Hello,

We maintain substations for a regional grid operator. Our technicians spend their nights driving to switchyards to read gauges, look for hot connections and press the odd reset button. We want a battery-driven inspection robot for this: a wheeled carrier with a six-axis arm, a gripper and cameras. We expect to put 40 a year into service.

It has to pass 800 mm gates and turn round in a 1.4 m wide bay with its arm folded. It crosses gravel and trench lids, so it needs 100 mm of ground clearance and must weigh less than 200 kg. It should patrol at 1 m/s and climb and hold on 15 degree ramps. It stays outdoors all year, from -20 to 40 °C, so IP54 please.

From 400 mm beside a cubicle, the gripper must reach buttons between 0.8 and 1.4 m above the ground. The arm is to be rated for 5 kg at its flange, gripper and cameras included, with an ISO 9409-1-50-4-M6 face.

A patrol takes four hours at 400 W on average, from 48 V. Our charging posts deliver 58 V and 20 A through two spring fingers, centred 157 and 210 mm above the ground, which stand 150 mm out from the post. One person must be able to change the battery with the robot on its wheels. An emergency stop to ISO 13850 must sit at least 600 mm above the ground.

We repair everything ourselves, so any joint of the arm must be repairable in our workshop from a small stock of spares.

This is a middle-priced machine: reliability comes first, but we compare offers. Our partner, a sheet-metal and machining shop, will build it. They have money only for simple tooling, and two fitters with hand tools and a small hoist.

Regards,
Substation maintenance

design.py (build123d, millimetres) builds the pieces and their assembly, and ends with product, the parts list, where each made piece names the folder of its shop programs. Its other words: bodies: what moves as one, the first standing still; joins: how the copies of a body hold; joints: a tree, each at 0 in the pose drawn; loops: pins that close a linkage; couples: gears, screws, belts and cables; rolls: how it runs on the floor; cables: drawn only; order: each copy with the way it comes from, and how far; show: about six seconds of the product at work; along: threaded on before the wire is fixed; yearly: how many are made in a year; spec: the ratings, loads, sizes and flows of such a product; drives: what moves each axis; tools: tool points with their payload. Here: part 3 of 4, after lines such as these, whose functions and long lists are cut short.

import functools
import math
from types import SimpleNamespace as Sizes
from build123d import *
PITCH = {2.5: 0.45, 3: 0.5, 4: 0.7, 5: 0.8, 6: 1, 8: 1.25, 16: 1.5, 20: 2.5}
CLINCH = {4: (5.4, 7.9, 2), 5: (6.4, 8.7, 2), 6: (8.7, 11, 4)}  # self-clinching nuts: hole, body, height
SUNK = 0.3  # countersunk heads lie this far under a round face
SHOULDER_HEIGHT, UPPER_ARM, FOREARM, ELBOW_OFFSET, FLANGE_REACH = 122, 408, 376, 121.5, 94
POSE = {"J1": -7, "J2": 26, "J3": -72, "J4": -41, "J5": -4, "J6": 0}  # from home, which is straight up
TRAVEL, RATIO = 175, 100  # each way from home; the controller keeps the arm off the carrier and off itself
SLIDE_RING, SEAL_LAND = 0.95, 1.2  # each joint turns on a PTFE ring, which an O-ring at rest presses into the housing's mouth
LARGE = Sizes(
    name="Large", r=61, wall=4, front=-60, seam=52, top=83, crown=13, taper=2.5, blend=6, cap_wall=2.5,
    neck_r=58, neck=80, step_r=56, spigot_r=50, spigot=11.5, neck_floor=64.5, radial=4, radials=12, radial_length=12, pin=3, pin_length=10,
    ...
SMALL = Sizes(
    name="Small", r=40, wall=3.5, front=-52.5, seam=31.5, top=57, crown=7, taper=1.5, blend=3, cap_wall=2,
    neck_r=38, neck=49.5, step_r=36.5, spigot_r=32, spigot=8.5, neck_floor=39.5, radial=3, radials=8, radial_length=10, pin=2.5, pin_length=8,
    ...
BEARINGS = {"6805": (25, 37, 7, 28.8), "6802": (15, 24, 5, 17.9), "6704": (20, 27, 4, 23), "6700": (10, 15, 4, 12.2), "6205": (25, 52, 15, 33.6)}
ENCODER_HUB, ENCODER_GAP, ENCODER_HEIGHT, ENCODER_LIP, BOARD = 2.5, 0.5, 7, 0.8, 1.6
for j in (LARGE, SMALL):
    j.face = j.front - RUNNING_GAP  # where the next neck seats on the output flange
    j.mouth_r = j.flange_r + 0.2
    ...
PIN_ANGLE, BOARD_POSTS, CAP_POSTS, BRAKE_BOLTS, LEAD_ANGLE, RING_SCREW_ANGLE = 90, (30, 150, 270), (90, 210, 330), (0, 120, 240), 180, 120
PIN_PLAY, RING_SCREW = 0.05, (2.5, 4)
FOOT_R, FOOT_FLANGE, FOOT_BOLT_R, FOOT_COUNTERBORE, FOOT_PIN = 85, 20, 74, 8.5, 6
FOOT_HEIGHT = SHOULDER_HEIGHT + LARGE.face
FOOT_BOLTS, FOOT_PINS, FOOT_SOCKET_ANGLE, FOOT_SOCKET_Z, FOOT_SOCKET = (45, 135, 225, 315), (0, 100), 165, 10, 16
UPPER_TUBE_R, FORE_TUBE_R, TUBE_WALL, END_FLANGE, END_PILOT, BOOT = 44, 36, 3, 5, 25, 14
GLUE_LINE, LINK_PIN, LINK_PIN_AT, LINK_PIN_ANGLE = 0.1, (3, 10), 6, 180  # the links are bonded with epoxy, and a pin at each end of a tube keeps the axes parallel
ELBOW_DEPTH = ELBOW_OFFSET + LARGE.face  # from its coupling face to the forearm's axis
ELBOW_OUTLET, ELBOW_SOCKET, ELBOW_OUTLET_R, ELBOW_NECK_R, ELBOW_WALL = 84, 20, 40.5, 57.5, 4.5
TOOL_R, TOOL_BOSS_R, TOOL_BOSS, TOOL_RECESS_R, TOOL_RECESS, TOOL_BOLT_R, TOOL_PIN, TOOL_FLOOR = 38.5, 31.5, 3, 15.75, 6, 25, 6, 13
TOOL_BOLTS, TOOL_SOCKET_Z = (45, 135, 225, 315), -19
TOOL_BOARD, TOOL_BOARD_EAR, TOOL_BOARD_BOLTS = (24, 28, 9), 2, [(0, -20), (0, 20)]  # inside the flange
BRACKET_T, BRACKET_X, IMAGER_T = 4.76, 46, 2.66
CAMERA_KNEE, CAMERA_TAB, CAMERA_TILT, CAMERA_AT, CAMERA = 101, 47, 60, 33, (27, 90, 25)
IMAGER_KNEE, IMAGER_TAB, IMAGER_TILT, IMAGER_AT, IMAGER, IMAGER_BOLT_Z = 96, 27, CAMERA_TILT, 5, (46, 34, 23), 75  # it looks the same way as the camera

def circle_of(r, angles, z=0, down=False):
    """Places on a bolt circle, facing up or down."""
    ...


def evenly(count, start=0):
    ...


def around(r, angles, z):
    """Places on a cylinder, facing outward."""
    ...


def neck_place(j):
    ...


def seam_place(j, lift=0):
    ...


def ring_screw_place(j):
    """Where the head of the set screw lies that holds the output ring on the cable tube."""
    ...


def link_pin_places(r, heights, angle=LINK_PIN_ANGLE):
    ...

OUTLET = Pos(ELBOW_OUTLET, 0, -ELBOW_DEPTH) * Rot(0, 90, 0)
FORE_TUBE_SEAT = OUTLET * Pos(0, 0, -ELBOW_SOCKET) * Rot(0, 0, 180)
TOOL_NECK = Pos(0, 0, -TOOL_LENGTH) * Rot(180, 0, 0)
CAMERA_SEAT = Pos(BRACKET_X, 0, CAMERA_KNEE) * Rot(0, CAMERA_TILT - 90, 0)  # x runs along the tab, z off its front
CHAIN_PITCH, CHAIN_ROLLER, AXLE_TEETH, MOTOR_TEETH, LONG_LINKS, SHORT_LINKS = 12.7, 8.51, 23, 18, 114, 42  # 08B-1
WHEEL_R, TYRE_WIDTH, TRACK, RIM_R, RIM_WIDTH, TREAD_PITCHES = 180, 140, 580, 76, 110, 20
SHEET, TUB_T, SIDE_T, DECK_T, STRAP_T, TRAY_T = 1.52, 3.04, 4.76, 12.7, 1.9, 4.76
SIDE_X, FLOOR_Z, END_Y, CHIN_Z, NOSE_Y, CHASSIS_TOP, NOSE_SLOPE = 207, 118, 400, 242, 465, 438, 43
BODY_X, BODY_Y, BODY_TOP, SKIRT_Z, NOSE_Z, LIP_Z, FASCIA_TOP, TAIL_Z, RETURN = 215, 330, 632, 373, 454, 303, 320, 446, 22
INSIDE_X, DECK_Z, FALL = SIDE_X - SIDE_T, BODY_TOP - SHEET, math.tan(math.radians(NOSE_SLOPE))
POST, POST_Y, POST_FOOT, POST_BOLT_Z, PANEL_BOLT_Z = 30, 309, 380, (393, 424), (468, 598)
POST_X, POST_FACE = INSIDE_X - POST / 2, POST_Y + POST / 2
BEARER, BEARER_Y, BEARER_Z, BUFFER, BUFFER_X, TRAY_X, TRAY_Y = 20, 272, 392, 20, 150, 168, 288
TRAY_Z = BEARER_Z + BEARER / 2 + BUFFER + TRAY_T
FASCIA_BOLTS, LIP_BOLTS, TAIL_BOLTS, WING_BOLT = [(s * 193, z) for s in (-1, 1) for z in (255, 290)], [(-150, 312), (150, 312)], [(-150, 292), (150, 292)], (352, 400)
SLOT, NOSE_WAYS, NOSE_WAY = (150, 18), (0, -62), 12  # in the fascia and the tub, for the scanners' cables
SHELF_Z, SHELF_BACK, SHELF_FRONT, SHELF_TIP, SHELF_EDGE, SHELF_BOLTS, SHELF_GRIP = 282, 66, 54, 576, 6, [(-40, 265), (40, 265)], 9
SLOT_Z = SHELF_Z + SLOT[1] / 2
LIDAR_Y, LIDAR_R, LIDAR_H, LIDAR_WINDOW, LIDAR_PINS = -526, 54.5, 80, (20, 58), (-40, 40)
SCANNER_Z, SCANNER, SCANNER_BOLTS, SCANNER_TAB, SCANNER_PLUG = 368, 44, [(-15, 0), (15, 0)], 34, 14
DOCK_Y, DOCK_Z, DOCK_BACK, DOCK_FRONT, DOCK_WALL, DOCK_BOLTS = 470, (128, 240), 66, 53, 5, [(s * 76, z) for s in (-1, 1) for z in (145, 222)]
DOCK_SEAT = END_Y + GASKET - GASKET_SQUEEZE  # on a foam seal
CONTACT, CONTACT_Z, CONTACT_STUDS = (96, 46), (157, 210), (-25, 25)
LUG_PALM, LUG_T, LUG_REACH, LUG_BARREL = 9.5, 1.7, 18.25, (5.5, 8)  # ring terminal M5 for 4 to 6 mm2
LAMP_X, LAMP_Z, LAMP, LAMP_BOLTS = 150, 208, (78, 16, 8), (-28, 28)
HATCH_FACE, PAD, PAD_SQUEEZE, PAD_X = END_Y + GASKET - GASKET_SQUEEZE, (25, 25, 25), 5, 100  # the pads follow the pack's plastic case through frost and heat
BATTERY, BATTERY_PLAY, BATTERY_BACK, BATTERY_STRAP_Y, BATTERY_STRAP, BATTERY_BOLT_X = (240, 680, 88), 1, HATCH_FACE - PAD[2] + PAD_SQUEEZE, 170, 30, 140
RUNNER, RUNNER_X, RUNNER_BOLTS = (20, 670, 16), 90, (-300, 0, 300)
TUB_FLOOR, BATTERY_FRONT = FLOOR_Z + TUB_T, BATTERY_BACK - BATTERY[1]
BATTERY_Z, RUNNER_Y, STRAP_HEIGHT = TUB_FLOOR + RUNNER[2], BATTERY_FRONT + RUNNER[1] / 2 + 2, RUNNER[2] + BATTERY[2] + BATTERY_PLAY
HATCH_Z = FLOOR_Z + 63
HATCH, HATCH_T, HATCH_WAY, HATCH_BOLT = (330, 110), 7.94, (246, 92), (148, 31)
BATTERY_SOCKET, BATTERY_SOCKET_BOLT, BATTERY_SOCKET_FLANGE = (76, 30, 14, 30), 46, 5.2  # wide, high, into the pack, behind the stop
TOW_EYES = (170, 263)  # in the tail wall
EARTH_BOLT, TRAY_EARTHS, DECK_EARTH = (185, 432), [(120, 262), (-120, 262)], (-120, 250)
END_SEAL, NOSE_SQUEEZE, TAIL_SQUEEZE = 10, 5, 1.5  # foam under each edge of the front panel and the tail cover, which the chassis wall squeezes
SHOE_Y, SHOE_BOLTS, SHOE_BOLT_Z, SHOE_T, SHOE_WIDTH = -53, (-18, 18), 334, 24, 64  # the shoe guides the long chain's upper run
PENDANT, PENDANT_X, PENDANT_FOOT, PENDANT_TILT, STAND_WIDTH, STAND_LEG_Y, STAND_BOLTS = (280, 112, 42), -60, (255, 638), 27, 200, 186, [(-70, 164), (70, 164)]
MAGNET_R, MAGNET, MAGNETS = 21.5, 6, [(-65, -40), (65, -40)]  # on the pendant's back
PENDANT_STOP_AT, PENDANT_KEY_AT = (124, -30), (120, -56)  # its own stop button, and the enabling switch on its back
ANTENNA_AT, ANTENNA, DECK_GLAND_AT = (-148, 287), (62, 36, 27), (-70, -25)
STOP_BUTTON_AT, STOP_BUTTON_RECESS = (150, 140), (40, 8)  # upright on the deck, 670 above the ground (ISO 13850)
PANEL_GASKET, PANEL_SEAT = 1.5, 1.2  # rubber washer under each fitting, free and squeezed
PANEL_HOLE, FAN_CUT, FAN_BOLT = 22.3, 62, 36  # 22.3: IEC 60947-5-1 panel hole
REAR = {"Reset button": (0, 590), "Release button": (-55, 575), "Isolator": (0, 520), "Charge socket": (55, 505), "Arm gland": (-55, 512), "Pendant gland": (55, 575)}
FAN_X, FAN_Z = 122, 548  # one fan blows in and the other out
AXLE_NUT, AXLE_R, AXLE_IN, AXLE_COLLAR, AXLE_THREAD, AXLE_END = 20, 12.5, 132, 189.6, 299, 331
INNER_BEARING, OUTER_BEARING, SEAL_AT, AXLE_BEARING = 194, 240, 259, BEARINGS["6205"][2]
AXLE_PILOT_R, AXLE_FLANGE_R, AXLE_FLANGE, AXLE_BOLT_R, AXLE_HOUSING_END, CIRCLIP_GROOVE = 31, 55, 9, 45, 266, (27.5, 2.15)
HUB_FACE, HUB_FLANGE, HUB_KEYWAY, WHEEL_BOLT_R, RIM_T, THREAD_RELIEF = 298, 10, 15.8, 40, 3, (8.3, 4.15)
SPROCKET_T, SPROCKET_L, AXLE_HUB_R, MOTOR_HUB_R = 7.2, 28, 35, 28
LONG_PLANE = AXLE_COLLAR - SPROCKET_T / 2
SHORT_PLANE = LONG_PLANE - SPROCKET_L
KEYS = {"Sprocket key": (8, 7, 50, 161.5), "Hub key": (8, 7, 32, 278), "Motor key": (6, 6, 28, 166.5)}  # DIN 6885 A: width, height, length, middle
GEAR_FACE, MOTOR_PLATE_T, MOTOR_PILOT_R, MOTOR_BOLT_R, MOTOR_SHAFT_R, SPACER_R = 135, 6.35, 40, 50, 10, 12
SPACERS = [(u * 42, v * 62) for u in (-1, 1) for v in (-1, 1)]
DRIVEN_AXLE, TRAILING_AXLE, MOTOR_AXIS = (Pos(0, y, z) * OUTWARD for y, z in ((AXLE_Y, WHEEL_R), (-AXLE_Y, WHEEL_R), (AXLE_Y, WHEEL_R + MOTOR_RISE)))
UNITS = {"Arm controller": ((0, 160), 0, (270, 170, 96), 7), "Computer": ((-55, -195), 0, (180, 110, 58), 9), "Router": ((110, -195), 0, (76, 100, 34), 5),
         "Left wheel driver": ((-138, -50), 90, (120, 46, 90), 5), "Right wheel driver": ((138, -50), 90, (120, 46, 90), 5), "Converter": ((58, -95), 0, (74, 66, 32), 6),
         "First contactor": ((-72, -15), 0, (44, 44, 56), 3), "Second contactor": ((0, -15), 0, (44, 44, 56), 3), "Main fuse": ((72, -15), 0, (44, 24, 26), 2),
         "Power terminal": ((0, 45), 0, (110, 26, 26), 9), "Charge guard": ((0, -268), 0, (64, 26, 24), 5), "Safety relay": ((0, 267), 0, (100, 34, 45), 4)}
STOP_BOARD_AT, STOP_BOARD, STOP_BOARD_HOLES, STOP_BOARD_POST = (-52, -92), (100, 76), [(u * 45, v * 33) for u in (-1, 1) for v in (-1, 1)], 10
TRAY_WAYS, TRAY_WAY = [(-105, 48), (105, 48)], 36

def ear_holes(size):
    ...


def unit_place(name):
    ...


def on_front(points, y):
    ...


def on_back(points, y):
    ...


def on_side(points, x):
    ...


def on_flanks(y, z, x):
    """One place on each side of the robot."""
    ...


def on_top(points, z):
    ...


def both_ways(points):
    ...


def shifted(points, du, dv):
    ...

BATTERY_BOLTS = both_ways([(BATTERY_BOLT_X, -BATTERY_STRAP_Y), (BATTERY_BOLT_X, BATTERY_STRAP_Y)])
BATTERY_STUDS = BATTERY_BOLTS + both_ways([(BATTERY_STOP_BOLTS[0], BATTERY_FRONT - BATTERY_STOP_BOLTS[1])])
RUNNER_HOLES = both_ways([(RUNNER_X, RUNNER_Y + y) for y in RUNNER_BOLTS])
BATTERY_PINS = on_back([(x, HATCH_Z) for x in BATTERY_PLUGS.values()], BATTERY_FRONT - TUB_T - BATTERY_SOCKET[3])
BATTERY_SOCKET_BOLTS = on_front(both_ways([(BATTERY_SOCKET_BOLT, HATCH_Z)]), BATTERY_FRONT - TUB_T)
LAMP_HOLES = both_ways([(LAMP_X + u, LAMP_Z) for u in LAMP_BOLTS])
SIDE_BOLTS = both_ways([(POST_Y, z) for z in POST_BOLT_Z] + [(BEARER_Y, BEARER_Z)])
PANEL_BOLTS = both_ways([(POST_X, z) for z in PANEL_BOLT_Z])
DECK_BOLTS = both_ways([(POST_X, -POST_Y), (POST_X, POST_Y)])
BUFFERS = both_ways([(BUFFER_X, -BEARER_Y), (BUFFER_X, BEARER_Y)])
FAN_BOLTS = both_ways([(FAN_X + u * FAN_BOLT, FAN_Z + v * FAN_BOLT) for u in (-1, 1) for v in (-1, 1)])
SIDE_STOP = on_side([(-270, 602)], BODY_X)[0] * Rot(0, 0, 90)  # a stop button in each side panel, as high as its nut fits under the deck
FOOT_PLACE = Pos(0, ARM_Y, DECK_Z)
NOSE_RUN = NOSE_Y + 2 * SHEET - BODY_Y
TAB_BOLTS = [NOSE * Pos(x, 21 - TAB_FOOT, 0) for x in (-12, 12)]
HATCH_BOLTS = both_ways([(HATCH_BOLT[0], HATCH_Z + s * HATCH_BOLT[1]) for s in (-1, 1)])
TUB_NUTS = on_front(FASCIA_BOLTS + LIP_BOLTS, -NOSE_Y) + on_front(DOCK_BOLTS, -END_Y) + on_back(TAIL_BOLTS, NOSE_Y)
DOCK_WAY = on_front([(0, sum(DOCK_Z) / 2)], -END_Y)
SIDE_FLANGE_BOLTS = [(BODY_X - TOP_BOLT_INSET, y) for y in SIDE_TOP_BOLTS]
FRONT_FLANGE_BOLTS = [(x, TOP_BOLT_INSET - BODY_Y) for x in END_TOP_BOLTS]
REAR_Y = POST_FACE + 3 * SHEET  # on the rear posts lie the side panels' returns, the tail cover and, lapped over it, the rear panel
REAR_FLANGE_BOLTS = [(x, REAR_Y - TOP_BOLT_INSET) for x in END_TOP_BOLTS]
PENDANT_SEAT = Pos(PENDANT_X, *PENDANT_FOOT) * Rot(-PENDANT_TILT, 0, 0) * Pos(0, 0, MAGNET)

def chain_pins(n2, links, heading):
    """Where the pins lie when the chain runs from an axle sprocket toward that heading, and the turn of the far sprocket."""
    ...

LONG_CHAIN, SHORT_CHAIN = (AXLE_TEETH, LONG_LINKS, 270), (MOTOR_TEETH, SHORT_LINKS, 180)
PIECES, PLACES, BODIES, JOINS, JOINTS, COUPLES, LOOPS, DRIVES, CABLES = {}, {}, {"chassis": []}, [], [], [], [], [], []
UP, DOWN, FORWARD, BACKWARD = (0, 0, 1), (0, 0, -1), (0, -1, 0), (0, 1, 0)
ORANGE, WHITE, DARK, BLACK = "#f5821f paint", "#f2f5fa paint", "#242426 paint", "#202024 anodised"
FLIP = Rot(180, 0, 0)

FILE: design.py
def point(place, at=(0, 0, 0)):
    return [round(v, 3) for v in (place * Pos(*at)).position]


def way(place, along=UP):
    return [round(v, 6) for v in (place * Pos(*along)).position - place.position]


def made(name, material, finish, **more):
    PIECES[name] = dict(folder=name.lower().replace(" ", "_"), material=material, finish=finish, **more)


def bought(name, sold_as, material, finish, grams, threads=(), **more):
    """threads: (place, diameter, from, to) along each place's z; a negative diameter is a male thread."""
    PIECES[name] = dict(bought=sold_as, material=material, finish=finish, grams=grams, **more)
    if threads:
        PIECES[name]["threads"] = [{"male": d < 0, "d": abs(d), "pitch": PITCH.get(abs(d), 1.5 if abs(d) > 16 else 1), "from": point(p, (0, 0, a)), "to": point(p, (0, 0, b))} for p, d, a, b in threads]


def taps(places, d, depth):
    return [(p, d, 0, -depth) for p in places]


def put(name, place, body="chassis"):
    PLACES.setdefault(name, []).append(place)
    copy = f"{name}-{len(PLACES[name])}"
    BODIES.setdefault(body, []).append(copy)
    return copy


def step(steps, copies, along=None, travel=60, **more):
    steps.append({"put": list(copies), **({"from": list(along), "travel": travel} if along else {}), **more})


def fit(steps, name, place, body="chassis", along=None, travel=60, **more):
    """One copy, which comes from that side of its own axes."""
    copy = put(name, place, body)
    step(steps, [copy], along and way(place, along), travel, **more)
    return copy


def unit(steps, name, inner, along, travel):
    steps.append({"group": name, "steps": inner})
    step(steps, ["@" + name], along, travel)


def fasten(steps, name, places, body="chassis", travel=30):
    """Copies that each go in down their own z; those that point one way share a step."""
    batches = {}
    for place in places:
        batches.setdefault(tuple(round(v, 5) + 0 for v in way(place)), []).append(put(name, place, body))
    for along, batch in batches.items():
        step(steps, batch, along, travel)
    return [copy for batch in batches.values() for copy in batch]


# All screws come with a nylon locking patch on the thread; no liquid locker is used near the plastic cases
STANDARDS = {"Cap screw": "ISO4762", "Button screw": "ISO7380", "Countersunk screw": "ISO10642", "Set screw": "ISO4026"}


def screws(steps, kind, d, length, places, body="chassis", clear=2):
    name = f"{kind} M{d}x{length}, nylon patch"
    PIECES[name] = {"bought": f"{STANDARDS[kind]} M{d}x{length}", "finish": "black zinc flake steel" if kind != "Button screw" else "stainless steel"}
    return fasten(steps, name, places, body, length + clear)


def dowels(steps, d, length, places, into, body="chassis"):
    name = f"Dowel pin {d}x{length}"
    PIECES[name] = {"bought": f"ISO2338 {d}x{length}", "finish": "stainless steel"}
    JOINS.extend([pin, into, "press"] for pin in fasten(steps, name, places, body, length + 2))


def hinge(name, on, moves, place, along=UP, **more):
    JOINTS.append(dict(name=name, type="hinge", on=on, moves=moves, at=point(place), axis=way(place, along), **more))


def lifted(places, by):
    return [p * Pos(0, 0, by) for p in places]


# ---- pieces that are made
for name in ("Tub", "Side plate", "Motor spacer", "Battery hatch"):
    made(name, "mild steel S235", DARK)
for name in ("Side panel", "Front panel", "Rear panel", "Scanner bracket"):
    made(name, "steel DC01", WHITE)
for name in ("Tail cover", "Pendant stand"):
    made(name, "steel DC01", DARK)
made("Fascia", "steel DC01", "#d3d9de paint")
made("Battery strap", "steel DC01", "zinc steel")
for name in ("Hatch seal", "Dock seal", "Nose seal", "Tail seal"):
    made(name, "foam", "black rubber")
for name in ("Motor plate", "Nut ring", "Battery stop"):
    made(name, "mild steel S235", "zinc steel")
made("Deck", "aluminium 6061-T6", WHITE)
made("Tray", "aluminium 5052-H32", "aluminium")
for name in ("Post", "Tray bearer", "Battery runner", "Lidar shelf"):
    made(name, "aluminium 6061-T6", "anodised aluminium")
for name in ("Axle housing", "Foot", "Tool flange", "Gripper adapter"):
    made(name, "aluminium 6061-T6", BLACK)
for name in ("Axle", "Hub"):
    made(name, "steel C45", "zinc steel")
for name in ("Inner sleeve", "Outer sleeve"):
    made(name, "mild steel S235", "steel")
for name in ("Upper arm tube", "Upper arm end", "Forearm tube", "Forearm end"):
    made(name, "aluminium 6061-T6", ORANGE)
made("Elbow", "aluminium A356", ORANGE)
made("Boot", "rubber EPDM", "#2c2a2a rubber")
for name in ("Camera bracket", "Imager bracket"):
    made(name, "aluminium 5052-H32", BLACK)
made("Chain shoe", "acetal (POM)", "black plastic")
made("Contact block", "PA12", "black plastic")
made("Charging contact", "copper", "#e4e4e0 nickel")
made("Stop board", "FR4", "green plastic")

# ---- pieces of the joints
for j in (LARGE, SMALL):
    n, g = j.name, j.grams
    made(f"{n} housing", "aluminium A356", ORANGE)
    made(f"{n} cap", "PA12", "#26262c plastic")
    made(f"{n} gasket", "foam", "black rubber")
    made(f"{n} band", "rubber EPDM", "#2c2a2a rubber")
    made(f"{n} motor casing", "aluminium 6061-T6", "aluminium")
    made(f"{n} motor shaft", "alloy steel 42CrMo4", "blackened steel")
    made(f"{n} output flange", "aluminium 7075-T6", BLACK)
    made(f"{n} cable tube", "aluminium 6061-T6", "aluminium")
    gear = f"strain wave reducer with crossed roller bearing, high-torque hollow unit {j.size}, {RATIO} to 1, {j.rated} N m"
    bought(f"{n} reducer housing", gear, "alloy steel", "grey steel", g["case"])
    bought(f"{n} reducer output", gear, "bearing steel", "bright steel", g["output"], taps(circle_of(j.output_bolt_r, evenly(j.bolts), j.output, True), j.bolt, 2 * j.bolt))
    bought(f"{n} wave generator", gear, "alloy steel", "bright steel", g["input"], taps(circle_of(j.input_bolt_r, evenly(6), j.input), j.input_bolt, 5))
    motor = f"frameless torque motor {2 * j.stator_r:g} x {j.stack}, bore {2 * j.rotor_r:g}, 48 V, {j.motor_torque} N m"
    bought(f"{n} stator", motor, "laminated silicon steel", "steel", g["stack"])
    bought(f"{n} windings", motor, "copper, potted", "copper", g["windings"])
    bought(f"{n} rotor", motor, "steel ring with neodymium magnets", "nickel", g["rotor"])
    holding = f"spring-applied hollow-shaft brake {j.brake_torque} N m, 24 V, {2 * j.brake_r} x {j.brake}"
    bought(f"{n} brake", holding, "mild steel S235", "zinc steel", g["brake"])
    bought(f"{n} brake disc", holding, "steel hub with linings", "black steel", g["disc"])
    bought(f"{n} motor encoder ring", f"incremental magnetic encoder ring, bore {2 * j.journal_r:g}", "stainless steel 430", "grey steel", g["motor_ring"])
    bought(f"{n} output encoder ring", f"absolute magnetic encoder ring, 19 bit, bore {2 * j.tube_r:g}, with a tapped hub", "stainless steel 430", "bright steel", g["output_ring"],
           [(ring_screw_place(j), RING_SCREW[0], j.brake_bolt_r - 6.7 - j.tube_r - RING_SCREW[1], -RING_SCREW[1])])
    drive = f"ring-shaped driver board 48 V {j.amps} A with two encoder read heads, brake output, CAN and 30 A through terminals"
    bought(f"{n} drive board", drive, "FR4", "green plastic", g["board"])
    bought(f"{n} drive plug", drive, "PA6", "white plastic", 4)
    bought(f"{n} motor plug", drive, "PA6", "black plastic", 2)
    for ring in ("inner", "outer"):
        PIECES[f"Bearing {j.bearing} {ring} ring"] = {"bought": f"BEARING {j.bearing}"}
        bought(f"Bearing {j.steady} {ring} ring", "thin-section ball bearing {}, {} x {} x {}, shielded".format(j.steady, *BEARINGS[j.steady]), "bearing steel", "bright steel", round(j.tube_r ** 2 / 40 + 0.3, 1))
    PIECES[f"{n} O-ring"] = {"bought": f"ORING {2 * j.groove_r}x{j.cord}", "material": "rubber NBR"}
    bought(f"{n} slide ring", f"PTFE slide ring of a rotary seal for a bore of {2 * j.mouth_r:g}, groove {j.groove} wide", "PTFE", "dark grey plastic", round(j.mouth_r * j.groove / 80, 1), flexible=True)
    for kind, length in (("board", j.board_post), ("cap", j.cap_post)):
        bought(f"{n} {kind} standoff", f"male-female hexagon standoff M{j.small} x {length}, brass", "brass", "brass", round(0.017 * length * j.small ** 2, 1), [(Pos(), -j.small, 0, -j.stud), (Pos(), j.small, length, length - 7)])

# ---- other bought pieces
for ring in ("inner", "outer"):
    PIECES[f"Bearing 6205 {ring} ring"] = {"bought": "BEARING 6205"}
for name, size in (("Axle nut", f"ISO7040 M{AXLE_NUT}"), ("Axle washer", f"ISO7089 M{AXLE_NUT}"), ("Washer M8", "ISO7089 M8"), ("Washer M6", "ISO7089 M6"), ("Lock nut M6", "ISO7040 M6"), ("Lock nut M5", "ISO7040 M5"),
                   ("Washer M5", "ISO7089 M5"), ("Lock nut M8", "ISO7040 M8"), ("Contact stud", "STUD M5x20"), ("Battery stud", "STUD M6x16"), *((f"Clinch nut M{d}", f"CLINCH M{d}") for d in CLINCH)):
    PIECES[name] = {"bought": size}
for name, (w, h, long, _) in KEYS.items():
    bought(name, f"round-ended shaft key {w} x {h}, {long} long", "steel C45", "steel", round(w * h * long * 0.0075))
bought("Circlip", "bore circlip DIN 472 52 x 2, groove 55 x 2.15", "spring steel", "blackened steel", 8, flexible=True)
bought("Shaft seal", "rotary shaft seal 35 x 52 x 7, type AS, nbr", "rubber NBR", "black rubber", 14)
bought("Axle sprocket", f"sprocket 08B-1, {AXLE_TEETH} hardened teeth, bore 25, keyway 8", "steel C45", "steel", 895, taps(around(AXLE_HUB_R, [180], SPROCKET_L / 2), 6, 18.9))
bought("Motor sprocket", f"sprocket 08B-1, {MOTOR_TEETH} hardened teeth, bore 20, keyway 6", "steel C45", "steel", 560, taps(around(MOTOR_HUB_R, [180], SPROCKET_L / 2), 6, 15.4))
bought("Long chain", f"roller chain 08B-1, simplex, {LONG_LINKS} pitches", "steel", "grey steel", 1000)
bought("Short chain", f"roller chain 08B-1, simplex, {SHORT_LINKS} pitches", "steel", "grey steel", 370)
WHEEL_MOTOR = "servo gear motor 48 V 750 W, 3000 rpm, planetary gearbox 40 to 1, 87 N m at its output, 24 V brake of 1.3 N m, encoder, IP65"
bought("Wheel motor", WHEEL_MOTOR, "aluminium", "black paint", 6600, taps(circle_of(MOTOR_BOLT_R, evenly(4, 45), GEAR_FACE), 6, 13))
bought("Wheel motor shaft", WHEEL_MOTOR, "alloy steel", "bright steel", 190)
WHEEL = "all-terrain wheel 145/70-6, tubeless pneumatic tyre on a steel rim, 120 kg"
bought("Rim", WHEEL, "mild steel S235", "#161618 paint", 1400)
bought("Tyre", WHEEL, "rubber NR", "#3a3938 rubber", 2600)
bought("Battery", "slide-in lithium iron phosphate battery 48 V 40 Ah, 1920 Wh, with protection circuit, thermistor, heater fed by charger or cells, lock on charging below freezing, and handles", "ABS", "#27477a plastic", 20000)
DRAWER_CONNECTOR = "floating blind-mate drawer connector, three poles 100 A and four signal poles"
bought("Battery socket", DRAWER_CONNECTOR, "PA6", "black plastic", 110)
bought("Battery contact", DRAWER_CONNECTOR, "copper", "#e4e4e0 nickel", 14)
bought("Tow eye", "eye bolt DIN 580 M8", "stainless steel 304", "stainless steel", 47, [(Pos(), -8, 0, -13)])
bought("Ring terminal", "bare crimp ring terminal M5, 6 mm2", "copper", "#e4e4e0 nickel", 2)
bought("Contact spacer", "round spacer 8 x 5.3 x 5, brass", "brass", "brass", 1.2)
bought("Rubber buffer", "rubber buffer mount 20 x 20 M6, stud 18 mm and tapped hole", "rubber NR", "black rubber", 18, [(Pos(), -6, 0, -18), (Pos(), 6, BUFFER, BUFFER - 8)])
bought("Skirt seal", "self-adhesive sponge strip 9 x 14, 648 long", "foam EPDM", "black rubber", 12)
bought("Deck seal", "self-adhesive sponge strip 3 x 9, 2160 long", "foam EPDM", "black rubber", 9)
bought("Panel gasket", "rubber sealing washer 22 x 28 x 1.5", "rubber EPDM", "black rubber", 0.4)
bought("Slide strip", "self-adhesive polyurethane wear strip 18 x 2, 400 long", "TPU", "white plastic", 17)
bought("Battery pad", "self-adhesive rubber pad 25 x 25 x 25, 30 Shore A", "rubber EPDM", "black rubber", 18)
bought("Nose grommet", "push-in rubber grommet for a 12 mm hole, 3 mm panel", "rubber EPDM", "black rubber", 1)
bought("Dock grommet", "rubber grommet for a 36 mm hole, 3 mm panel", "rubber EPDM", "black rubber", 4)
bought("Tray grommet", "rubber grommet for a 36 mm hole, 5 mm panel", "rubber EPDM", "black rubber", 5)
for name, sold_as, finish, grams in (("Arm controller", "arm controller 48 V 1200 W with a 25 A limit, 24 V logic supply, CAN master, brake release and safe torque off", "dark grey paint", 4200), ("Computer", "fanless computer 24 V 45 W with inertial sensor, CAN and Ethernet", BLACK, 1700),
                                     ("Router", "5G router with Ethernet switch 24 V 8 W, two ports with passive 24 V power over Ethernet", "grey paint", 400), ("Left wheel driver", "servo driver 48 V 40 A with CAN, brake output and 24 V brake release input", "black paint", 700),
                                     ("Right wheel driver", "servo driver 48 V 40 A with CAN, brake output and 24 V brake release input", "black paint", 700), ("Converter", "DC-DC converter 48 V to 24 V 15 A with five fused outputs", "aluminium", 320),
                                     ("First contactor", "DC contactor 100 A with precharge and mirror contact, coil 24 V 4 W", "black plastic", 240), ("Second contactor", "DC contactor 100 A with precharge and mirror contact, coil 24 V 4 W", "black plastic", 240),
                                     ("Main fuse", "fuse 80 A 58 V in its holder", "red plastic", 70), ("Power terminal", "three-rail distribution terminal block 100 A with branch fuses of 10, 25, 40 and 40 A", "grey plastic", 160),
                                     ("Charge guard", "blocking diode module 60 V 25 A with two inlets and fuse", "black plastic", 90),
                                     ("Safety relay", "two-channel safety relay 24 V 2 W with monitored reset, feedback loop and four force-guided outputs, PL e", "yellow plastic", 190)):
    bought(name, sold_as + f" ({name.lower()})" * name.startswith(("Left", "Right", "First", "Second")), "aluminium", finish, grams)
bought("Stop board standoff", "male-female hexagon standoff M3 x 10, brass", "brass", "brass", 2, [(Pos(), -3, 0, -4.5), (Pos(), 3, STOP_BOARD_POST, STOP_BOARD_POST - 7)])
LIDAR = "lidar, 16 beams, 24 V 12 W, IP67"
bought("Lidar base", LIDAR, "aluminium", "#dfe1e4 paint", 420, taps([FLIP], 6, 10))
bought("Lidar window", LIDAR, "PC", "#1f5fae plastic", 300)
bought("Lidar lid", LIDAR, "aluminium", "#dfe1e4 paint", 150)
bought("Planar scanner", "planar laser scanner 270 degrees, 24 V 4 W, IP65", "PC", "#1c1c1e plastic", 130, taps([Pos(*p) * FLIP for p in SCANNER_BOLTS], 3, 6))
bought("Head lamp", "LED lamp bar 24 V 3 W, IP67", "PC", "#45464a plastic", 30, taps([Pos(x, 0, 0) * FLIP for x in LAMP_BOLTS], 4, 6))
HAND_PENDANT = "hand pendant with touch screen, two-channel emergency stop and three-position enabling switch, 24 V 6 W"
bought("Pendant case", HAND_PENDANT, "ABS", "#18181c plastic", 950, taps([Pos(*at) * FLIP for at in MAGNETS], 4, 8))
bought("Pendant magnet", "rubber-coated pot magnet 43 x 6 with M4 stud, pull 100 N, shear 35 N", "steel with neodymium magnets", "black rubber", 32, [(Pos(), -4, MAGNET, MAGNET + 6)])
bought("Pendant bezel", HAND_PENDANT, "ABS", "#f5821f plastic", 60)
bought("Pendant stop", HAND_PENDANT, "PA6", "red plastic", 12)
bought("Enabling switch", HAND_PENDANT, "ABS", "dark grey plastic", 4)
bought("Antenna", "low-profile 5G and satellite antenna, M22 stud", "ASA", "black plastic", 120, [(Pos(), -22, 0, -DECK_T - 9)])
STOP_BUTTON = "emergency stop mushroom switch for a 22 mm hole, two break contacts, 24 V 2 A"
bought("Stop button", STOP_BUTTON, "PA6", "yellow plastic", 42, [(Pos(), -22, 0, -13)])
bought("Stop button head", STOP_BUTTON, "PA6", "red plastic", 14)
for name, finish in (("Reset button", "blue plastic"), ("Release button", "black plastic")):
    bought(name, f"flush momentary push button for a 22 mm hole, 24 V 5 A, IP65, {finish.split()[0]}", "PA6", finish, 16, [(Pos(), -22, 0, -13)])
bought("Isolator", "battery isolator switch 22 mm, 48 V 100 A", "PA6", "red plastic", 90, [(Pos(), -22, 0, -13)])
bought("Charge socket", "charge socket 22 mm, 2 poles, 58 V 20 A, IP67", "PA6", "black plastic", 35, [(Pos(), -22, 0, -13)])
for name, insert in (("Arm gland", "one 10 mm cable"), ("Pendant gland", "one 7 mm cable"), ("Deck gland", "three 5.5 mm cables")):
    bought(name, f"cable gland M22 x 1.5 with an insert for {insert}, long thread, nylon, IP68", "PA6", "black plastic", 16, [(Pos(), -22, 0, -DECK_T - 8)])
bought("Panel nut", "panel nut M22 x 1.5", "PA6", "black plastic", 4, [(Pos(), 22, 0, 5)])
bought("Filter fan", "filter fan with mat, guard and rain hood, 60 mm, 24 V 2 W, IP54", "ASA", "#d3d9de plastic", 130, taps([Pos(u * FAN_BOLT, v * FAN_BOLT) * FLIP for u in (-1, 1) for v in (-1, 1)], 4, 8))
bought("Foot socket", "hybrid circular connector M16 x 1.5, two poles 63 V 30 A and four signal poles, with its plug", "brass", "black plastic", 90, [(Pos(), -FOOT_SOCKET, 0, -12)])
bought("Tool board", "potted tool interface board with CAN, inputs and outputs, and a fused converter from 48 V to 24 V 1.5 A", "FR4", "black plastic", 14)
bought("Tool socket", "circular connector M8 A, 8 pins, 24 V, with its cap", "brass", "black plastic", 6, [(Pos(), -8, 0, -6)])
bought("Upper arm strap", "hook-and-loop cable strap 50 wide", "webbing", "#1e1e1e fabric", 25)
bought("Forearm strap", "hook-and-loop cable strap 50 wide, short", "webbing", "#1e1e1e fabric", 20)
GRIPPER = "two-finger servo gripper 85 mm with its motor, 24 V 20 W, worm gearbox and encoder"
bought("Gripper body", GRIPPER, "aluminium", "#26262c paint", 600)
bought("Gripper outer link", GRIPPER, "aluminium", "#3c3c42 paint", 55)
bought("Gripper inner link", GRIPPER, "aluminium", "#55555c paint", 28)
bought("Gripper finger", GRIPPER, "aluminium", "#26262c paint", 28)
bought("Camera", "depth and colour camera 5 V 3 W", "aluminium", "#303036 paint", 75, taps([Pos(0, y, 0) * FLIP for y in (-10, 10)], 3, 6))
bought("Thermal imager", "thermal imager 640 x 512, 5 V 1 W", "aluminium", "#26262c paint", 60, taps([Pos(17 - IMAGER_AT, y, 0) * FLIP for y in (-10, 10)], 3, 6))
bought("Microphone hub", "microphone with USB hub and screw-locked sockets, 24 V 2 W", "ABS", "#1c1c1e plastic", 40, taps([Pos(0, y, 0) * FLIP for y in (-10, 10)], 3, 6))

# ---- chassis weldment: fillet welds along the tub; each spacer has a 4 mm fillet weld all round its shoulder, and a plug weld closes its hole outside
ORDER, SIDES = [], {"left": Rot(0, 0, 0), "right": Rot(0, 0, 180)}
tub = fit(ORDER, "Tub", Pos())
for d, seats in ((5, TUB_NUTS), (6, on_back(HATCH_BOLTS, END_Y))):
    JOINS += [[copy, tub, "press"] for copy in fasten(ORDER, f"Clinch nut M{d}", [p * Pos(0, 0, -TUB_T) * FLIP for p in seats], travel=10)]
JOINS += [[fit(ORDER, "Battery stud", p, along=DOWN, travel=20), tub, "press"] for p in on_top(BATTERY_STUDS, FLOOR_Z)]
for side, turn in SIDES.items():
    steps = []
    plate = fit(steps, "Side plate", turn)
    JOINS += [[fit(steps, "Motor spacer", turn * MOTOR_AXIS * Pos(*at), along=DOWN, travel=10), plate, "weld"] for at in SPACERS] + [[plate, tub, "weld"]]
    unit(ORDER, f"{side} wall", steps, way(turn, (1, 0, 0)), 100)

# ---- tow eyes and earth bolt
fasten(ORDER, "Tow eye", on_back(both_ways([TOW_EYES]), NOSE_Y))
fasten(ORDER, "Lock nut M8", on_front(both_ways([TOW_EYES]), NOSE_Y - TUB_T), travel=15)
DRAG_LUG, TUB_LUG = Pos(*EARTH_BOLT, CHIN_Z) * Rot(0, 0, 90) * FLIP, Pos(*EARTH_BOLT, CHIN_Z + TUB_T) * Rot(0, 0, 180)
fasten(ORDER, "Ring terminal", [DRAG_LUG, TUB_LUG], travel=20)
screws(ORDER, "Button screw", 5, 16, lifted([DRAG_LUG], LUG_T))
fasten(ORDER, "Lock nut M5", lifted([TUB_LUG], LUG_T), travel=15)


# ---- wheel drives
def axle_unit(name, seat, place):
    """The housing stands on its seat; the axle is turned in it to suit the chain."""
    steps = []
    case = fit(steps, "Axle housing", seat)
    rings = []
    for z in (INNER_BEARING, OUTER_BEARING):
        at = place * Pos(0, 0, z)
        rings.append((put("Bearing 6205 inner ring", at, name), put("Bearing 6205 outer ring", at)))
        step(steps, rings[-1], way(place), 70)
        if z == INNER_BEARING:
            fit(steps, "Outer sleeve", at * Pos(0, 0, AXLE_BEARING), along=UP)
            fit(steps, "Inner sleeve", at * Pos(0, 0, AXLE_BEARING), name, UP)
    fit(steps, "Circlip", place * Pos(0, 0, OUTER_BEARING + AXLE_BEARING), in_place="opened")
    seal = fit(steps, "Shaft seal", place * Pos(0, 0, SEAL_AT), along=UP, travel=12)
    axle = fit(steps, "Axle", place, name, DOWN, 130)
    keys = [fit(steps, key, place, name, (-1, 0, 0), 8) for key in ("Hub key", "Sprocket key")]
    JOINS.extend([[seal, case, "press"]] + [[key, axle, "press"] for key in keys] + [[inner, axle, "press"] for inner, _ in rings])  # the outer rings slide in, between shoulder and circlip
    unit(ORDER, f"{name} axle", steps, way(place), 85)
    fit(ORDER, "Nut ring", seat, along=DOWN, travel=75)
    screws(ORDER, "Cap screw", 6, 20, [seat * p for p in circle_of(AXLE_BOLT_R, evenly(6), SIDE_X + AXLE_FLANGE)])
    fit(ORDER, "Hub", place, name, UP, 75)
    fit(ORDER, "Axle washer", place * Pos(0, 0, HUB_FACE + RIM_T), name, UP, 30)
    fit(ORDER, "Axle nut", place * Pos(0, 0, HUB_FACE + RIM_T + 3), name, UP, 30)
    hinge(name, "chassis", name, place * Pos(0, 0, TRACK / 2), way(place.inverse(), (1, 0, 0)))


def keyed_sprocket(steps, name, place, body, path, key_top):
    copy = put(name, place, body)
    step(steps, [copy], path=path)
    screws(steps, "Set screw", 6, 10, [place * p for p in around(key_top + 10, [180], SPROCKET_L / 2)], body)
    return copy


WHEELS, SPROCKETS = [], {}
JOINS += [[strip, tub, "glue"] for strip in fasten(ORDER, "Slide strip", on_top(both_ways([(LONG_PLANE, 0)]), TUB_FLOOR))]
DRIVEN, TRAILING = {"left": "left rear wheel", "right": "right front wheel"}, {"left": "left front wheel", "right": "right rear wheel"}
for side, turn in SIDES.items():
    inward = [way(turn, (-65, 0, 0)), [0, 0, 320]]
    for name, seat, phase in ((TRAILING[side], turn * TRAILING_AXLE, chain_pins(*LONG_CHAIN)[1] % (360 / AXLE_TEETH)), (DRIVEN[side], turn * DRIVEN_AXLE, 0)):
        place = seat * Rot(0, 0, phase)
        axle_unit(name, seat, place)
        WHEELS.append((name, place))
        SPROCKETS[name] = keyed_sprocket(ORDER, "Axle sprocket", place * Pos(0, 0, LONG_PLANE) * FLIP, name, inward, AXLE_R + 3)
    SPROCKETS[side] = keyed_sprocket(ORDER, "Axle sprocket", place * Pos(0, 0, SHORT_PLANE) * FLIP, name, inward, AXLE_R + 3)
# The battery's bay goes in between sprockets and motors
fasten(ORDER, "Battery runner", on_top(both_ways([(RUNNER_X, RUNNER_Y)]), TUB_FLOOR + RUNNER[2] / 2), travel=340)
screws(ORDER, "Button screw", 6, 12, [p * FLIP for p in on_top(RUNNER_HOLES, FLOOR_Z)])
steps = []
fit(steps, "Battery stop", Pos())
step(steps, [put("Battery socket", Pos())] + [put("Battery contact", place) for place in BATTERY_PINS], FORWARD, 60)
screws(steps, "Button screw", 4, 8, lifted(BATTERY_SOCKET_BOLTS, BATTERY_SOCKET_FLANGE))
unit(ORDER, "battery stop", steps, UP, 340)
fasten(ORDER, "Battery strap", on_top([(0, -BATTERY_STRAP_Y), (0, BATTERY_STRAP_Y)], TUB_FLOOR), travel=340)
fasten(ORDER, "Lock nut M6", on_top(BATTERY_BOLTS, TUB_FLOOR + STRAP_T) + on_top(BATTERY_STUDS[-2:], TUB_FLOOR + TUB_T), travel=15)

for side, turn in SIDES.items():
    near, far, driven, motor, shaft = DRIVEN[side], TRAILING[side], turn * DRIVEN_AXLE, turn * MOTOR_AXIS, f"{side} motor shaft"
    steps, phase = [], motor * Rot(0, 0, chain_pins(*SHORT_CHAIN)[1])
    pair = [put("Wheel motor", motor), put("Wheel motor shaft", phase, shaft)]
    step(steps, pair)
    fit(steps, "Motor plate", motor, along=UP)
    screws(steps, "Cap screw", 6, 16, [motor * p for p in circle_of(MOTOR_BOLT_R, evenly(4, 45), GEAR_FACE + MOTOR_PLATE_T)])
    JOINS.append([fit(steps, "Motor key", phase, shaft, (-1, 0, 0), 8), pair[1], "press"])
    pinion = keyed_sprocket(steps, "Motor sprocket", phase * Pos(0, 0, SHORT_PLANE), shaft, [way(motor, (0, 0, 60))], MOTOR_SHAFT_R + 2.5)
    ORDER.append({"group": f"{side} motor", "steps": steps})
    step(ORDER, [f"@{side} motor"], path=[way(motor, (0, 0, -12)), [0, 0, 220]])
    seats = [motor * Pos(*at, GEAR_FACE) * FLIP for at in SPACERS]
    fasten(ORDER, "Washer M8", seats, travel=10)
    screws(ORDER, "Cap screw", 8, 20, lifted(seats, 1.6))
    # Each chain is laid round its sprockets and closed with a connecting link
    belts = [fit(ORDER, name, driven * Pos(0, 0, z), in_place="wound") for name, z in (("Long chain", LONG_PLANE), ("Short chain", SHORT_PLANE))]
    fit(ORDER, "Chain shoe", turn * Pos(INSIDE_X - SHOE_T, SHOE_Y, SHOE_BOLT_Z) * Rot(0, 90, 0) * Rot(0, 0, 90), along=(0, 1, 0), travel=220)
    seats = [turn * p for p in on_side([(SHOE_Y + u, SHOE_BOLT_Z) for u in SHOE_BOLTS], SIDE_X)]
    screws(ORDER, "Button screw", 6, 40, seats)
    seats = [p * Pos(0, 0, -SIDE_T - SHOE_T) * FLIP for p in seats]
    fasten(ORDER, "Washer M6", seats, travel=20)
    fasten(ORDER, "Lock nut M6", lifted(seats, 1.6), travel=20)
    hinge(shaft, "chassis", shaft, motor * Pos(0, 0, GEAR_FACE), way(motor.inverse(), (1, 0, 0)))
    COUPLES += [{"follows": shaft, "drive": near, "between": [pinion, SPROCKETS[side]], "belt": belts[1]}, {"follows": far, "drive": near, "between": [SPROCKETS[far], SPROCKETS[near]], "belt": belts[0]}]
    DRIVES.append({"joint": near, "by": pair, "rated": 105, "peak": 125, "speed": 352, "brake": True})

# ---- nose
fit(ORDER, "Dock grommet", DOCK_WAY[0], in_place="opened")
steps, DOCK_LUGS = [], []
dock = fit(steps, "Contact block", Pos())
JOINS.append([fit(steps, "Dock seal", Pos(), along=BACKWARD, travel=10), dock, "glue"])
for side, z in enumerate(CONTACT_Z):
    inner, seat = [], on_front([(0, z)], -DOCK_Y)[0]
    contact = fit(inner, "Charging contact", seat)
    studs = [seat * Pos(x, 0, TUB_T) * FLIP for x in CONTACT_STUDS]
    JOINS += [[fit(inner, "Contact stud", p, along=DOWN, travel=20), contact, "press"] for p in studs]
    unit(steps, f"contact {z}", inner, FORWARD, 30)
    fasten(steps, "Contact spacer", lifted(studs, TUB_T), travel=20)
    live, spare = lifted([studs[1 - side], studs[side]], TUB_T + DOCK_WALL)
    DOCK_LUGS.append(live * Rot(0, 0, 180 * (1 - side)))
    fit(steps, "Ring terminal", DOCK_LUGS[-1], along=UP, travel=15)
    seats = [live * Pos(0, 0, LUG_T), spare]
    fasten(steps, "Washer M5", seats, travel=15)
    fasten(steps, "Lock nut M5", lifted(seats, 1), travel=15)
unit(ORDER, "dock", steps, FORWARD, 100)
seats = on_front(DOCK_BOLTS, -DOCK_SEAT - DOCK_WALL)
fasten(ORDER, "Washer M5", seats, travel=10)
screws(ORDER, "Button screw", 5, 16, lifted(seats, 1))
fasten(ORDER, "Head lamp", on_front(both_ways([(LAMP_X, LAMP_Z)]), -END_Y), travel=80)
screws(ORDER, "Button screw", 4, 8, on_back(LAMP_HOLES, TUB_T - END_Y))
fasten(ORDER, "Nose grommet", on_front([(x, SLOT_Z) for x in NOSE_WAYS], -NOSE_Y), travel=10)
fit(ORDER, "Fascia", Pos(), along=FORWARD, travel=150)
screws(ORDER, "Button screw", 5, 8, on_front(FASCIA_BOLTS, -NOSE_Y - SHEET) + on_flanks(-WING_BOLT[0], WING_BOLT[1], SIDE_X + SHEET))
steps = []
shelf = fit(steps, "Lidar shelf", Pos())
dowels(steps, 4, 12, on_top([(x, LIDAR_Y) for x in LIDAR_PINS], SHELF_Z - 7), shelf)
step(steps, [put(name, Pos(0, LIDAR_Y, SHELF_Z)) for name in ("Lidar base", "Lidar window", "Lidar lid")], UP, 20)
screws(steps, "Cap screw", 6, 16, [Pos(0, LIDAR_Y, SHELF_Z - SHELF_GRIP) * FLIP])
unit(ORDER, "lidar", steps, FORWARD, 50)
screws(ORDER, "Cap screw", 6, 20, on_back(SHELF_BOLTS, TUB_T - NOSE_Y))

# ---- tray
fasten(ORDER, "Tray bearer", on_top([(0, -BEARER_Y), (0, BEARER_Y)], BEARER_Z), travel=70)
for turn in SIDES.values():
    for y in (-POST_Y, POST_Y):
        fit(ORDER, "Post", turn * Pos(POST_X, y, 0), along=UP, travel=70)
    screws(ORDER, "Button screw", 8, 20, [turn * p for p in on_side(SIDE_BOLTS, SIDE_X)])
fasten(ORDER, "Rubber buffer", on_top(BUFFERS, BEARER_Z + BEARER / 2))
steps = []
fit(steps, "Tray", Pos())
for at in TRAY_WAYS:
    fit(steps, "Tray grommet", Pos(*at, TRAY_Z), in_place="opened")
for name, (_, _, size, _) in UNITS.items():
    fit(steps, name, unit_place(name), along=UP, travel=20)
screws(steps, "Cap screw", 4, 8, [unit_place(name) * Pos(*p, 3) for name, u in UNITS.items() for p in ear_holes(u[2])])
STOP_BOARD_PLACE = Pos(*STOP_BOARD_AT, TRAY_Z + STOP_BOARD_POST)
fasten(steps, "Stop board standoff", on_top(shifted(STOP_BOARD_HOLES, *STOP_BOARD_AT), TRAY_Z))
fit(steps, "Stop board", STOP_BOARD_PLACE, along=UP, travel=100)
screws(steps, "Cap screw", 3, 6, [STOP_BOARD_PLACE * Pos(*p, BOARD) for p in STOP_BOARD_HOLES])
TRAY_LUGS = [p * Rot(0, 0, turn) for p, turn in zip(on_top(TRAY_EARTHS, TRAY_Z), (90, 0))]
fasten(steps, "Ring terminal", TRAY_LUGS)
screws(steps, "Button screw", 5, 8, lifted(TRAY_LUGS, LUG_T))
unit(ORDER, "electronics", steps, UP, 220)
screws(ORDER, "Button screw", 6, 12, on_top(BUFFERS, TRAY_Z))


# ---- deck and panels
def through_panel(steps, names, place, thickness):
    fit(steps, "Panel gasket", place, along=UP, travel=10)
    step(steps, [put(name, place * Pos(0, 0, PANEL_SEAT)) for name in names], way(place), 45)
    fit(steps, "Panel nut", place * Pos(0, 0, -thickness) * FLIP, along=UP, travel=45)


steps = []
deck = fit(steps, "Deck", Pos())
JOINS.append([fit(steps, "Deck seal", Pos(), in_place="wound"), deck, "glue"])
dowels(steps, FOOT_PIN, 16, [FOOT_PLACE * p for p in circle_of(FOOT_BOLT_R, FOOT_PINS, -10)], deck)
for name, at in (("Deck gland", DECK_GLAND_AT), ("Antenna", ANTENNA_AT)):
    through_panel(steps, [name], Pos(*at, DECK_Z), DECK_T)
through_panel(steps, ["Stop button", "Stop button head"], Pos(*STOP_BUTTON_AT, DECK_Z), DECK_T - STOP_BUTTON_RECESS[1])
DECK_LUG = Pos(*DECK_EARTH, DECK_Z - DECK_T) * FLIP
fit(steps, "Ring terminal", DECK_LUG, along=UP, travel=20)
screws(steps, "Button screw", 5, 8, lifted([DECK_LUG], LUG_T))
unit(ORDER, "deck", steps, UP, 60)
screws(ORDER, "Countersunk screw", 8, 25, on_top(DECK_BOLTS, DECK_Z - 0.1))
for side, turn in SIDES.items():
    steps = []
    panel = fit(steps, "Side panel", turn)
    JOINS.append([fit(steps, "Skirt seal", turn, along=(-1, 0, 0), travel=20), panel, "glue"])
    through_panel(steps, ["Stop button", "Stop button head"], turn * SIDE_STOP, SHEET)
    unit(ORDER, f"{side} panel", steps, way(turn, (1, 0, 0)), 50)
screws(ORDER, "Button screw", 5, 8, on_front(PANEL_BOLTS, -POST_FACE - SHEET))
steps = []
front = fit(steps, "Front panel", Pos())
JOINS += [[copy, front, "press"] for copy in fasten(steps, "Clinch nut M4", [p * Pos(0, 0, -SHEET) * FLIP for p in TAB_BOLTS], travel=10)]
SEAL_SEATS = on_top(both_ways([(SIDE_X - END_SEAL / 2, 0)]), 0)
JOINS += [[fit(steps, "Nose seal", seat * Rot(0, 0, 180), along=FORWARD, travel=30), front, "glue"] for seat in SEAL_SEATS]
unit(ORDER, "nose cover", steps, UP, 200)
screws(ORDER, "Button screw", 5, 10, on_front(LIP_BOLTS, -BODY_Y - NOSE_RUN))
steps = []
fit(steps, "Scanner bracket", Pos())
fit(steps, "Planar scanner", Pos(0, LIDAR_Y, SCANNER_Z + STRAP_T), along=UP, travel=20)
screws(steps, "Button screw", 3, 6, [p * FLIP for p in on_top(shifted(SCANNER_BOLTS, 0, LIDAR_Y), SCANNER_Z)])
unit(ORDER, "scanner", steps, UP, 280)
screws(ORDER, "Button screw", 4, 8, lifted(TAB_BOLTS, STRAP_T))
steps = []
tail = fit(steps, "Tail cover", Pos())
JOINS += [[fit(steps, "Tail seal", seat, along=FORWARD, travel=30), tail, "glue"] for seat in SEAL_SEATS]
unit(ORDER, "tail", steps, BACKWARD, 150)
steps = []
fit(steps, "Rear panel", Pos())
REAR_PLACES = dict(zip(REAR, on_back(REAR.values(), REAR_Y)))
for name, place in REAR_PLACES.items():
    through_panel(steps, [name], place, SHEET)
FAN_PLACES = [p * Rot(0, 0, 180) for p in on_back(both_ways([(FAN_X, FAN_Z)]), REAR_Y)]
fasten(steps, "Filter fan", FAN_PLACES)
screws(steps, "Button screw", 4, 8, on_front(FAN_BOLTS, REAR_Y - SHEET))
unit(ORDER, "service panel", steps, BACKWARD, 160)
screws(ORDER, "Button screw", 5, 12, on_back(PANEL_BOLTS, REAR_Y))
screws(ORDER, "Button screw", 5, 8, on_back(TAIL_BOLTS, NOSE_Y + SHEET) + on_flanks(*WING_BOLT, SIDE_X))  # the last two plug the spare holes of the shared side plate
screws(ORDER, "Button screw", 5, 10, on_top(both_ways(SIDE_FLANGE_BOLTS) + FRONT_FLANGE_BOLTS + REAR_FLANGE_BOLTS, BODY_TOP))
stand = fit(ORDER, "Pendant stand", Pos(PENDANT_X, 0, 0), along=UP)
screws(ORDER, "Button screw", 5, 10, on_top(shifted(STAND_BOLTS, PENDANT_X, 0), DECK_Z + STRAP_T))
steps = []
seats = {"Pendant case": Pos(), "Pendant bezel": Pos(), "Pendant stop": Pos(*PENDANT_STOP_AT, PENDANT[2]), "Enabling switch": Pos(*PENDANT_KEY_AT) * FLIP}
step(steps, [put(name, PENDANT_SEAT * seat) for name, seat in seats.items()])
JOINS += [[fit(steps, "Pendant magnet", PENDANT_SEAT * Pos(*at, -MAGNET), along=DOWN, travel=10), stand, "magnet"] for at in MAGNETS]
unit(ORDER, "pendant", steps, way(PENDANT_SEAT), 60)
fit(ORDER, "Battery", Pos(), along=BACKWARD, travel=BATTERY[1] + 80)
steps = []
hatch = fit(steps, "Battery hatch", Pos())
stuck = [fit(steps, "Hatch seal", Pos(), along=FORWARD, travel=10)] + fasten(steps, "Battery pad", on_front(both_ways([(PAD_X, HATCH_Z)]), HATCH_FACE), travel=10)
JOINS += [[copy, hatch, "glue"] for copy in stuck]
unit(ORDER, "hatch", steps, BACKWARD, 80)
screws(ORDER, "Button screw", 6, 20, on_back(HATCH_BOLTS, HATCH_FACE + HATCH_T))
TYRES = []
for name, place in WHEELS:
    pair = [put(piece, place * Pos(0, 0, TRACK / 2), name) for piece in ("Rim", "Tyre")]
    TYRES.append([name, pair[1]])
    step(ORDER, pair, way(place), 120)
    screws(ORDER, "Cap screw", 8, 12, [place * p for p in circle_of(WHEEL_BOLT_R, evenly(4, 45), HUB_FACE + RIM_T)], name)


# ---- arm
def clocking_pin(steps, j, place, spigot, body):
    """The pin of a spigot whose shoulder lies at that place; the neck's slot slides over it."""
    dowels(steps, j.pin, j.pin_length, [place * p for p in around(j.step_r - j.pin_length - SUNK, [PIN_ANGLE], -j.spigot / 2)], spigot, body)


def link_pin(steps, place, r, z, into, body):
    dowels(steps, *LINK_PIN, [place * p for p in link_pin_places(r - SUNK - LINK_PIN[1], [z])], into, body)


def joint_module(name, j, case, out, case_body, out_body):
    """The steps that build one joint, without its cap."""
    n, spin, ahead = j.name, f"{name} rotor", way(case)
    drive, shaft_set, stator_set, flange_set, steps = [], [], [], [], []
    gear = [put(f"{n} reducer housing", case, case_body), put(f"{n} reducer output", out, out_body), put(f"{n} wave generator", case, spin)]
    step(drive, gear)
    shaft = fit(shaft_set, f"{n} motor shaft", case, spin)
    steady = [put(f"Bearing {j.steady} {ring} ring", case * Pos(0, 0, j.steady_z), body) for ring, body in (("inner", out_body), ("outer", spin))]
    step(shaft_set, steady, way(case, DOWN), 35)
    unit(drive, f"{name} shaft", shaft_set, ahead, 10)
    screws(drive, "Cap screw", j.input_bolt, j.input_length, [case * p for p in circle_of(j.input_bolt_r, evenly(6), j.drum)], spin)
    magnets = fit(drive, f"{n} rotor", case, spin, UP, 65)
    can = fit(stator_set, f"{n} motor casing", case, case_body)
    rings = [put(f"Bearing {j.bearing} {ring} ring", case * Pos(0, 0, j.wall_z), body) for ring, body in (("inner", spin), ("outer", case_body))]
    step(stator_set, rings, way(case, DOWN), 80)
    coils = [put(f"{n} {part}", case, case_body) for part in ("stator", "windings")]
    step(stator_set, coils, way(case, DOWN), 70)
    unit(drive, f"{name} stator", stator_set, ahead, 100)
    step(drive, [put(f"{n} brake", case, case_body), put(f"{n} brake disc", case, spin)], ahead, 25)
    screws(drive, "Cap screw", j.small, j.brake_length, [case * p for p in circle_of(j.brake_bolt_r, BRAKE_BOLTS, j.back + j.brake)], case_body)
    fast_ring = fit(drive, f"{n} motor encoder ring", case, spin, UP, 10)
    for kind, angles in (("board", BOARD_POSTS), ("cap", CAP_POSTS)):
        fasten(drive, f"{n} {kind} standoff", [case * p for p in circle_of(j.post_r, angles, j.back)], case_body, 10)
    shell = fit(steps, f"{n} housing", case, case_body)
    unit(steps, f"{name} drive", drive, way(case, DOWN), 140)
    screws(steps, "Cap screw", j.bolt, j.bolt_length, [case * p for p in circle_of(j.bolt_r, evenly(j.bolts, 180 / j.bolts), j.seat - j.flange, True)], case_body)
    flange = fit(flange_set, f"{n} output flange", out, out_body)
    clocking_pin(flange_set, j, out * Pos(0, 0, j.face), flange, out_body)
    pipe = fit(flange_set, f"{n} cable tube", out, out_body, UP, 20)  # its glue cures once it stands in its bearing
    fit(flange_set, f"{n} O-ring", out * Pos(0, 0, j.face + SEAL_LAND + j.groove / 2), out_body, in_place="opened")
    fit(flange_set, f"{n} slide ring", out * Pos(0, 0, j.face + SEAL_LAND + 0.05), out_body, in_place="opened")
    unit(steps, f"{name} output", flange_set, way(case, DOWN), 130)
    screws(steps, "Cap screw", j.bolt, j.output_length, [out * p for p in circle_of(j.output_bolt_r, evenly(j.bolts), j.output - j.output_grip, True)], out_body)
    fit(steps, f"{n} output encoder ring", case, out_body, UP, 25)
    screws(steps, "Set screw", *RING_SCREW, [case * ring_screw_place(j)], out_body)
    step(steps, [put(f"{n} {part}", case, case_body) for part in ("drive board", "drive plug", "motor plug")], ahead, 25)
    screws(steps, "Cap screw", j.small, 6, [case * p for p in circle_of(j.post_r, BOARD_POSTS, j.board + BOARD)], case_body)
    JOINS.append([fit(steps, f"{n} gasket", case * seam_place(j), case_body, UP, 45), shell, "glue"])  # by its adhesive back
    JOINS.extend([[magnets, shaft, "glue"], [coils[0], can, "glue"], [fast_ring, shaft, "glue"], [pipe, flange, "glue"], [steady[1], shaft, "press"], [rings[0], shaft, "press"]])
    JOINS.append([rings[1], can, "press"])  # a light transition fit against its lip
    parent, child = sorted((case_body, out_body), key=LINKS.index)
    hinge(name, parent, child, case * Pos(0, 0, j.output), range=[-TRAVEL - POSE[name], TRAVEL - POSE[name]])
    hinge(spin, case_body, spin, case * Pos(0, 0, j.wall_z))
    COUPLES.append({"follows": spin, "drive": name, "ratio": RATIO if child == case_body else -RATIO, "between": [gear[2], gear[1]], "unit": True})
    DRIVES.append({"joint": name, "by": [coils[0], magnets], "rated": j.rated, "peak": j.peak, "speed": j.speed, "brake": True})
    return steps


def couple(steps, j, place, body, cover=None):
    """Screws and band of a coupling whose face lies at that place."""
    screws(steps, "Countersunk screw", j.radial, j.radial_length, [place * p for p in around(j.step_r - SUNK, j.radial_angles, -j.spigot / 2)], body)
    fit(steps, cover or f"{j.name} band", place, body, in_place="opened")


def on_neck(j, coupling):
    """A housing whose neck ends at that coupling face."""
    return coupling * neck_place(j).inverse()


LINKS = ["chassis", "shoulder", "upper arm", "forearm", "wrist 1", "wrist 2", "tool"]
FOOT_TOP = FOOT_PLACE * Pos(0, 0, FOOT_HEIGHT)
OUT1 = FOOT_TOP * Pos(0, 0, -LARGE.face)
CASE1 = OUT1 * Rot(0, 0, 180 + POSE["J1"])
OUT2 = CASE1 * neck_place(LARGE) * Pos(0, 0, -LARGE.face)
CASE2 = OUT2 * Rot(0, 0, 180 + POSE["J2"])
CASE3 = CASE2 * Pos(UPPER_ARM, 0, 0) * Rot(0, 0, 180)
OUT3 = CASE3 * Rot(0, 0, 180 + POSE["J3"])
ELBOW = OUT3 * Pos(0, 0, LARGE.face)
CASE4 = ELBOW * Pos(FOREARM, 0, -ELBOW_DEPTH) * Rot(0, 180, 0)
OUT4 = CASE4 * Rot(0, 0, 180 + POSE["J4"])
CASE5 = on_neck(SMALL, OUT4 * Pos(0, 0, SMALL.face))
OUT5 = CASE5 * Rot(0, 0, 180 + POSE["J5"])
CASE6 = on_neck(SMALL, OUT5 * Pos(0, 0, SMALL.face))
OUT6 = CASE6 * Rot(0, 0, 180 + POSE["J6"])
TOOL = OUT6 * Pos(0, 0, -FLANGE_REACH) * FLIP
NECK1, NECK2, NECK3 = (case * neck_place(LARGE) for case in (CASE1, CASE2, CASE3))
NECK4, NECK5, NECK6 = (case * neck_place(SMALL) for case in (CASE4, CASE5, CASE6))
CHAIN_OF_JOINTS = [(LARGE, CASE1, "shoulder"), (LARGE, CASE2, "upper arm"), (LARGE, CASE3, "upper arm"), (SMALL, CASE4, "forearm"), (SMALL, CASE5, "wrist 1"), (SMALL, CASE6, "wrist 2")]
FOOT_SOCKET_PLACE = FOOT_PLACE * around(FOOT_R, [FOOT_SOCKET_ANGLE], FOOT_SOCKET_Z)[0]
TOOL_BOARD_PLACE = TOOL * Pos(0, 0, -TOOL_FLOOR) * FLIP
TOOL_SOCKET_PLACE = TOOL * around(TOOL_R, [0], TOOL_SOCKET_Z)[0]
STRAP_WIDTH, STRAP_EYE = 50, 7
UPPER_STRAP, FORE_STRAP = NECK2 * Pos(0, 0, BOOT + 16) * Rot(0, 0, 20), ELBOW * OUTLET * Pos(0, 0, -ELBOW_SOCKET - 1) * Rot(0, 0, 238)

steps = []
fit(steps, "Foot", FOOT_PLACE)
fit(steps, "Foot socket", FOOT_SOCKET_PLACE * Rot(0, 0, 90), along=UP, travel=20)
unit(ORDER, "foot", steps, UP, 20)
screws(ORDER, "Cap screw", 8, 25, [FOOT_PLACE * p for p in circle_of(FOOT_BOLT_R, FOOT_BOLTS, FOOT_FLANGE - FOOT_COUNTERBORE)])
shoulder = []
unit(shoulder, "J1", joint_module("J1", LARGE, CASE1, OUT1, "shoulder", "chassis"), None, 0)
unit(shoulder, "J2", joint_module("J2", LARGE, CASE2, OUT2, "upper arm", "shoulder"), way(NECK1), 30)
couple(shoulder, LARGE, NECK1, "shoulder")
unit(ORDER, "shoulder", shoulder, UP, 30)
couple(ORDER, LARGE, FOOT_TOP, "chassis")
steps = []
pipe = fit(steps, "Upper arm tube", NECK2 * Pos(0, 0, END_FLANGE), "upper arm")
for neck in (NECK2, NECK3):
    end = fit(steps, "Upper arm end", neck, "upper arm", DOWN, 35)
    JOINS.append([end, pipe, "glue"])
    link_pin(steps, neck, UPPER_TUBE_R, END_FLANGE + LINK_PIN_AT, end, "upper arm")
    clocking_pin(steps, LARGE, neck, end, "upper arm")
unit(ORDER, "upper arm", steps, way(NECK2), 30)
couple(ORDER, LARGE, NECK2, "upper arm", "Boot")
unit(ORDER, "J3", joint_module("J3", LARGE, CASE3, OUT3, "upper arm", "forearm"), way(NECK2), 30)
couple(ORDER, LARGE, NECK3, "upper arm", "Boot")
JOINS.append([fit(ORDER, "Upper arm strap", UPPER_STRAP, "upper arm", in_place="wound"), pipe, "tie"])
steps = []
elbow = fit(steps, "Elbow", ELBOW, "forearm")
pipe = fit(steps, "Forearm tube", ELBOW * FORE_TUBE_SEAT, "forearm", UP, 30)
link_pin(steps, ELBOW * FORE_TUBE_SEAT, ELBOW_OUTLET_R, LINK_PIN_AT, elbow, "forearm")
end = fit(steps, "Forearm end", NECK4, "forearm", DOWN, 35)
JOINS += [[elbow, pipe, "glue"], [end, pipe, "glue"]]
link_pin(steps, NECK4, FORE_TUBE_R, END_FLANGE + LINK_PIN_AT, end, "forearm")
clocking_pin(steps, SMALL, NECK4, end, "forearm")
unit(ORDER, "forearm", steps, way(ELBOW, DOWN), 30)
couple(ORDER, LARGE, ELBOW, "forearm")
JOINS.append([fit(ORDER, "Forearm strap", FORE_STRAP, "forearm", in_place="wound"), elbow, "tie"])
for name, case, out, neck, link in (("J4", CASE4, OUT4, NECK4, 3), ("J5", CASE5, OUT5, NECK5, 4), ("J6", CASE6, OUT6, NECK6, 5)):
    unit(ORDER, name, joint_module(name, SMALL, case, out, LINKS[link], LINKS[link + 1]), way(neck, DOWN), 20)
    couple(ORDER, SMALL, neck, LINKS[link])
steps = []
tool_flange = fit(steps, "Tool flange", TOOL, "tool")
fit(steps, "Tool socket", TOOL_SOCKET_PLACE, "tool", UP, 15)
fit(steps, "Tool board", TOOL_BOARD_PLACE, "tool", UP, 35)
screws(steps, "Cap screw", 4, 8, [TOOL_BOARD_PLACE * Pos(*at, TOOL_BOARD_EAR) for at in TOOL_BOARD_BOLTS], "tool")
dowels(steps, TOOL_PIN, 16, [TOOL * Pos(TOOL_BOLT_R, 0, -7.5)], tool_flange, "tool")
unit(ORDER, "tool flange", steps, way(TOOL), 20)
couple(ORDER, SMALL, TOOL * TOOL_NECK, "tool")
# The caps go on last, when the cables are plugged in from board to board
for j, case, body in CHAIN_OF_JOINTS:
    fit(ORDER, f"{j.name} cap", case, body, UP, 45)
    screws(ORDER, "Cap screw", j.small, 8, [case * p for p in circle_of(j.post_r, CAP_POSTS, j.back + j.cap_post + 3)], body, 40)

# ---- wrist cluster
CAMERA_PLACE = TOOL * CAMERA_SEAT * Pos(CAMERA_AT, 0, BRACKET_T)
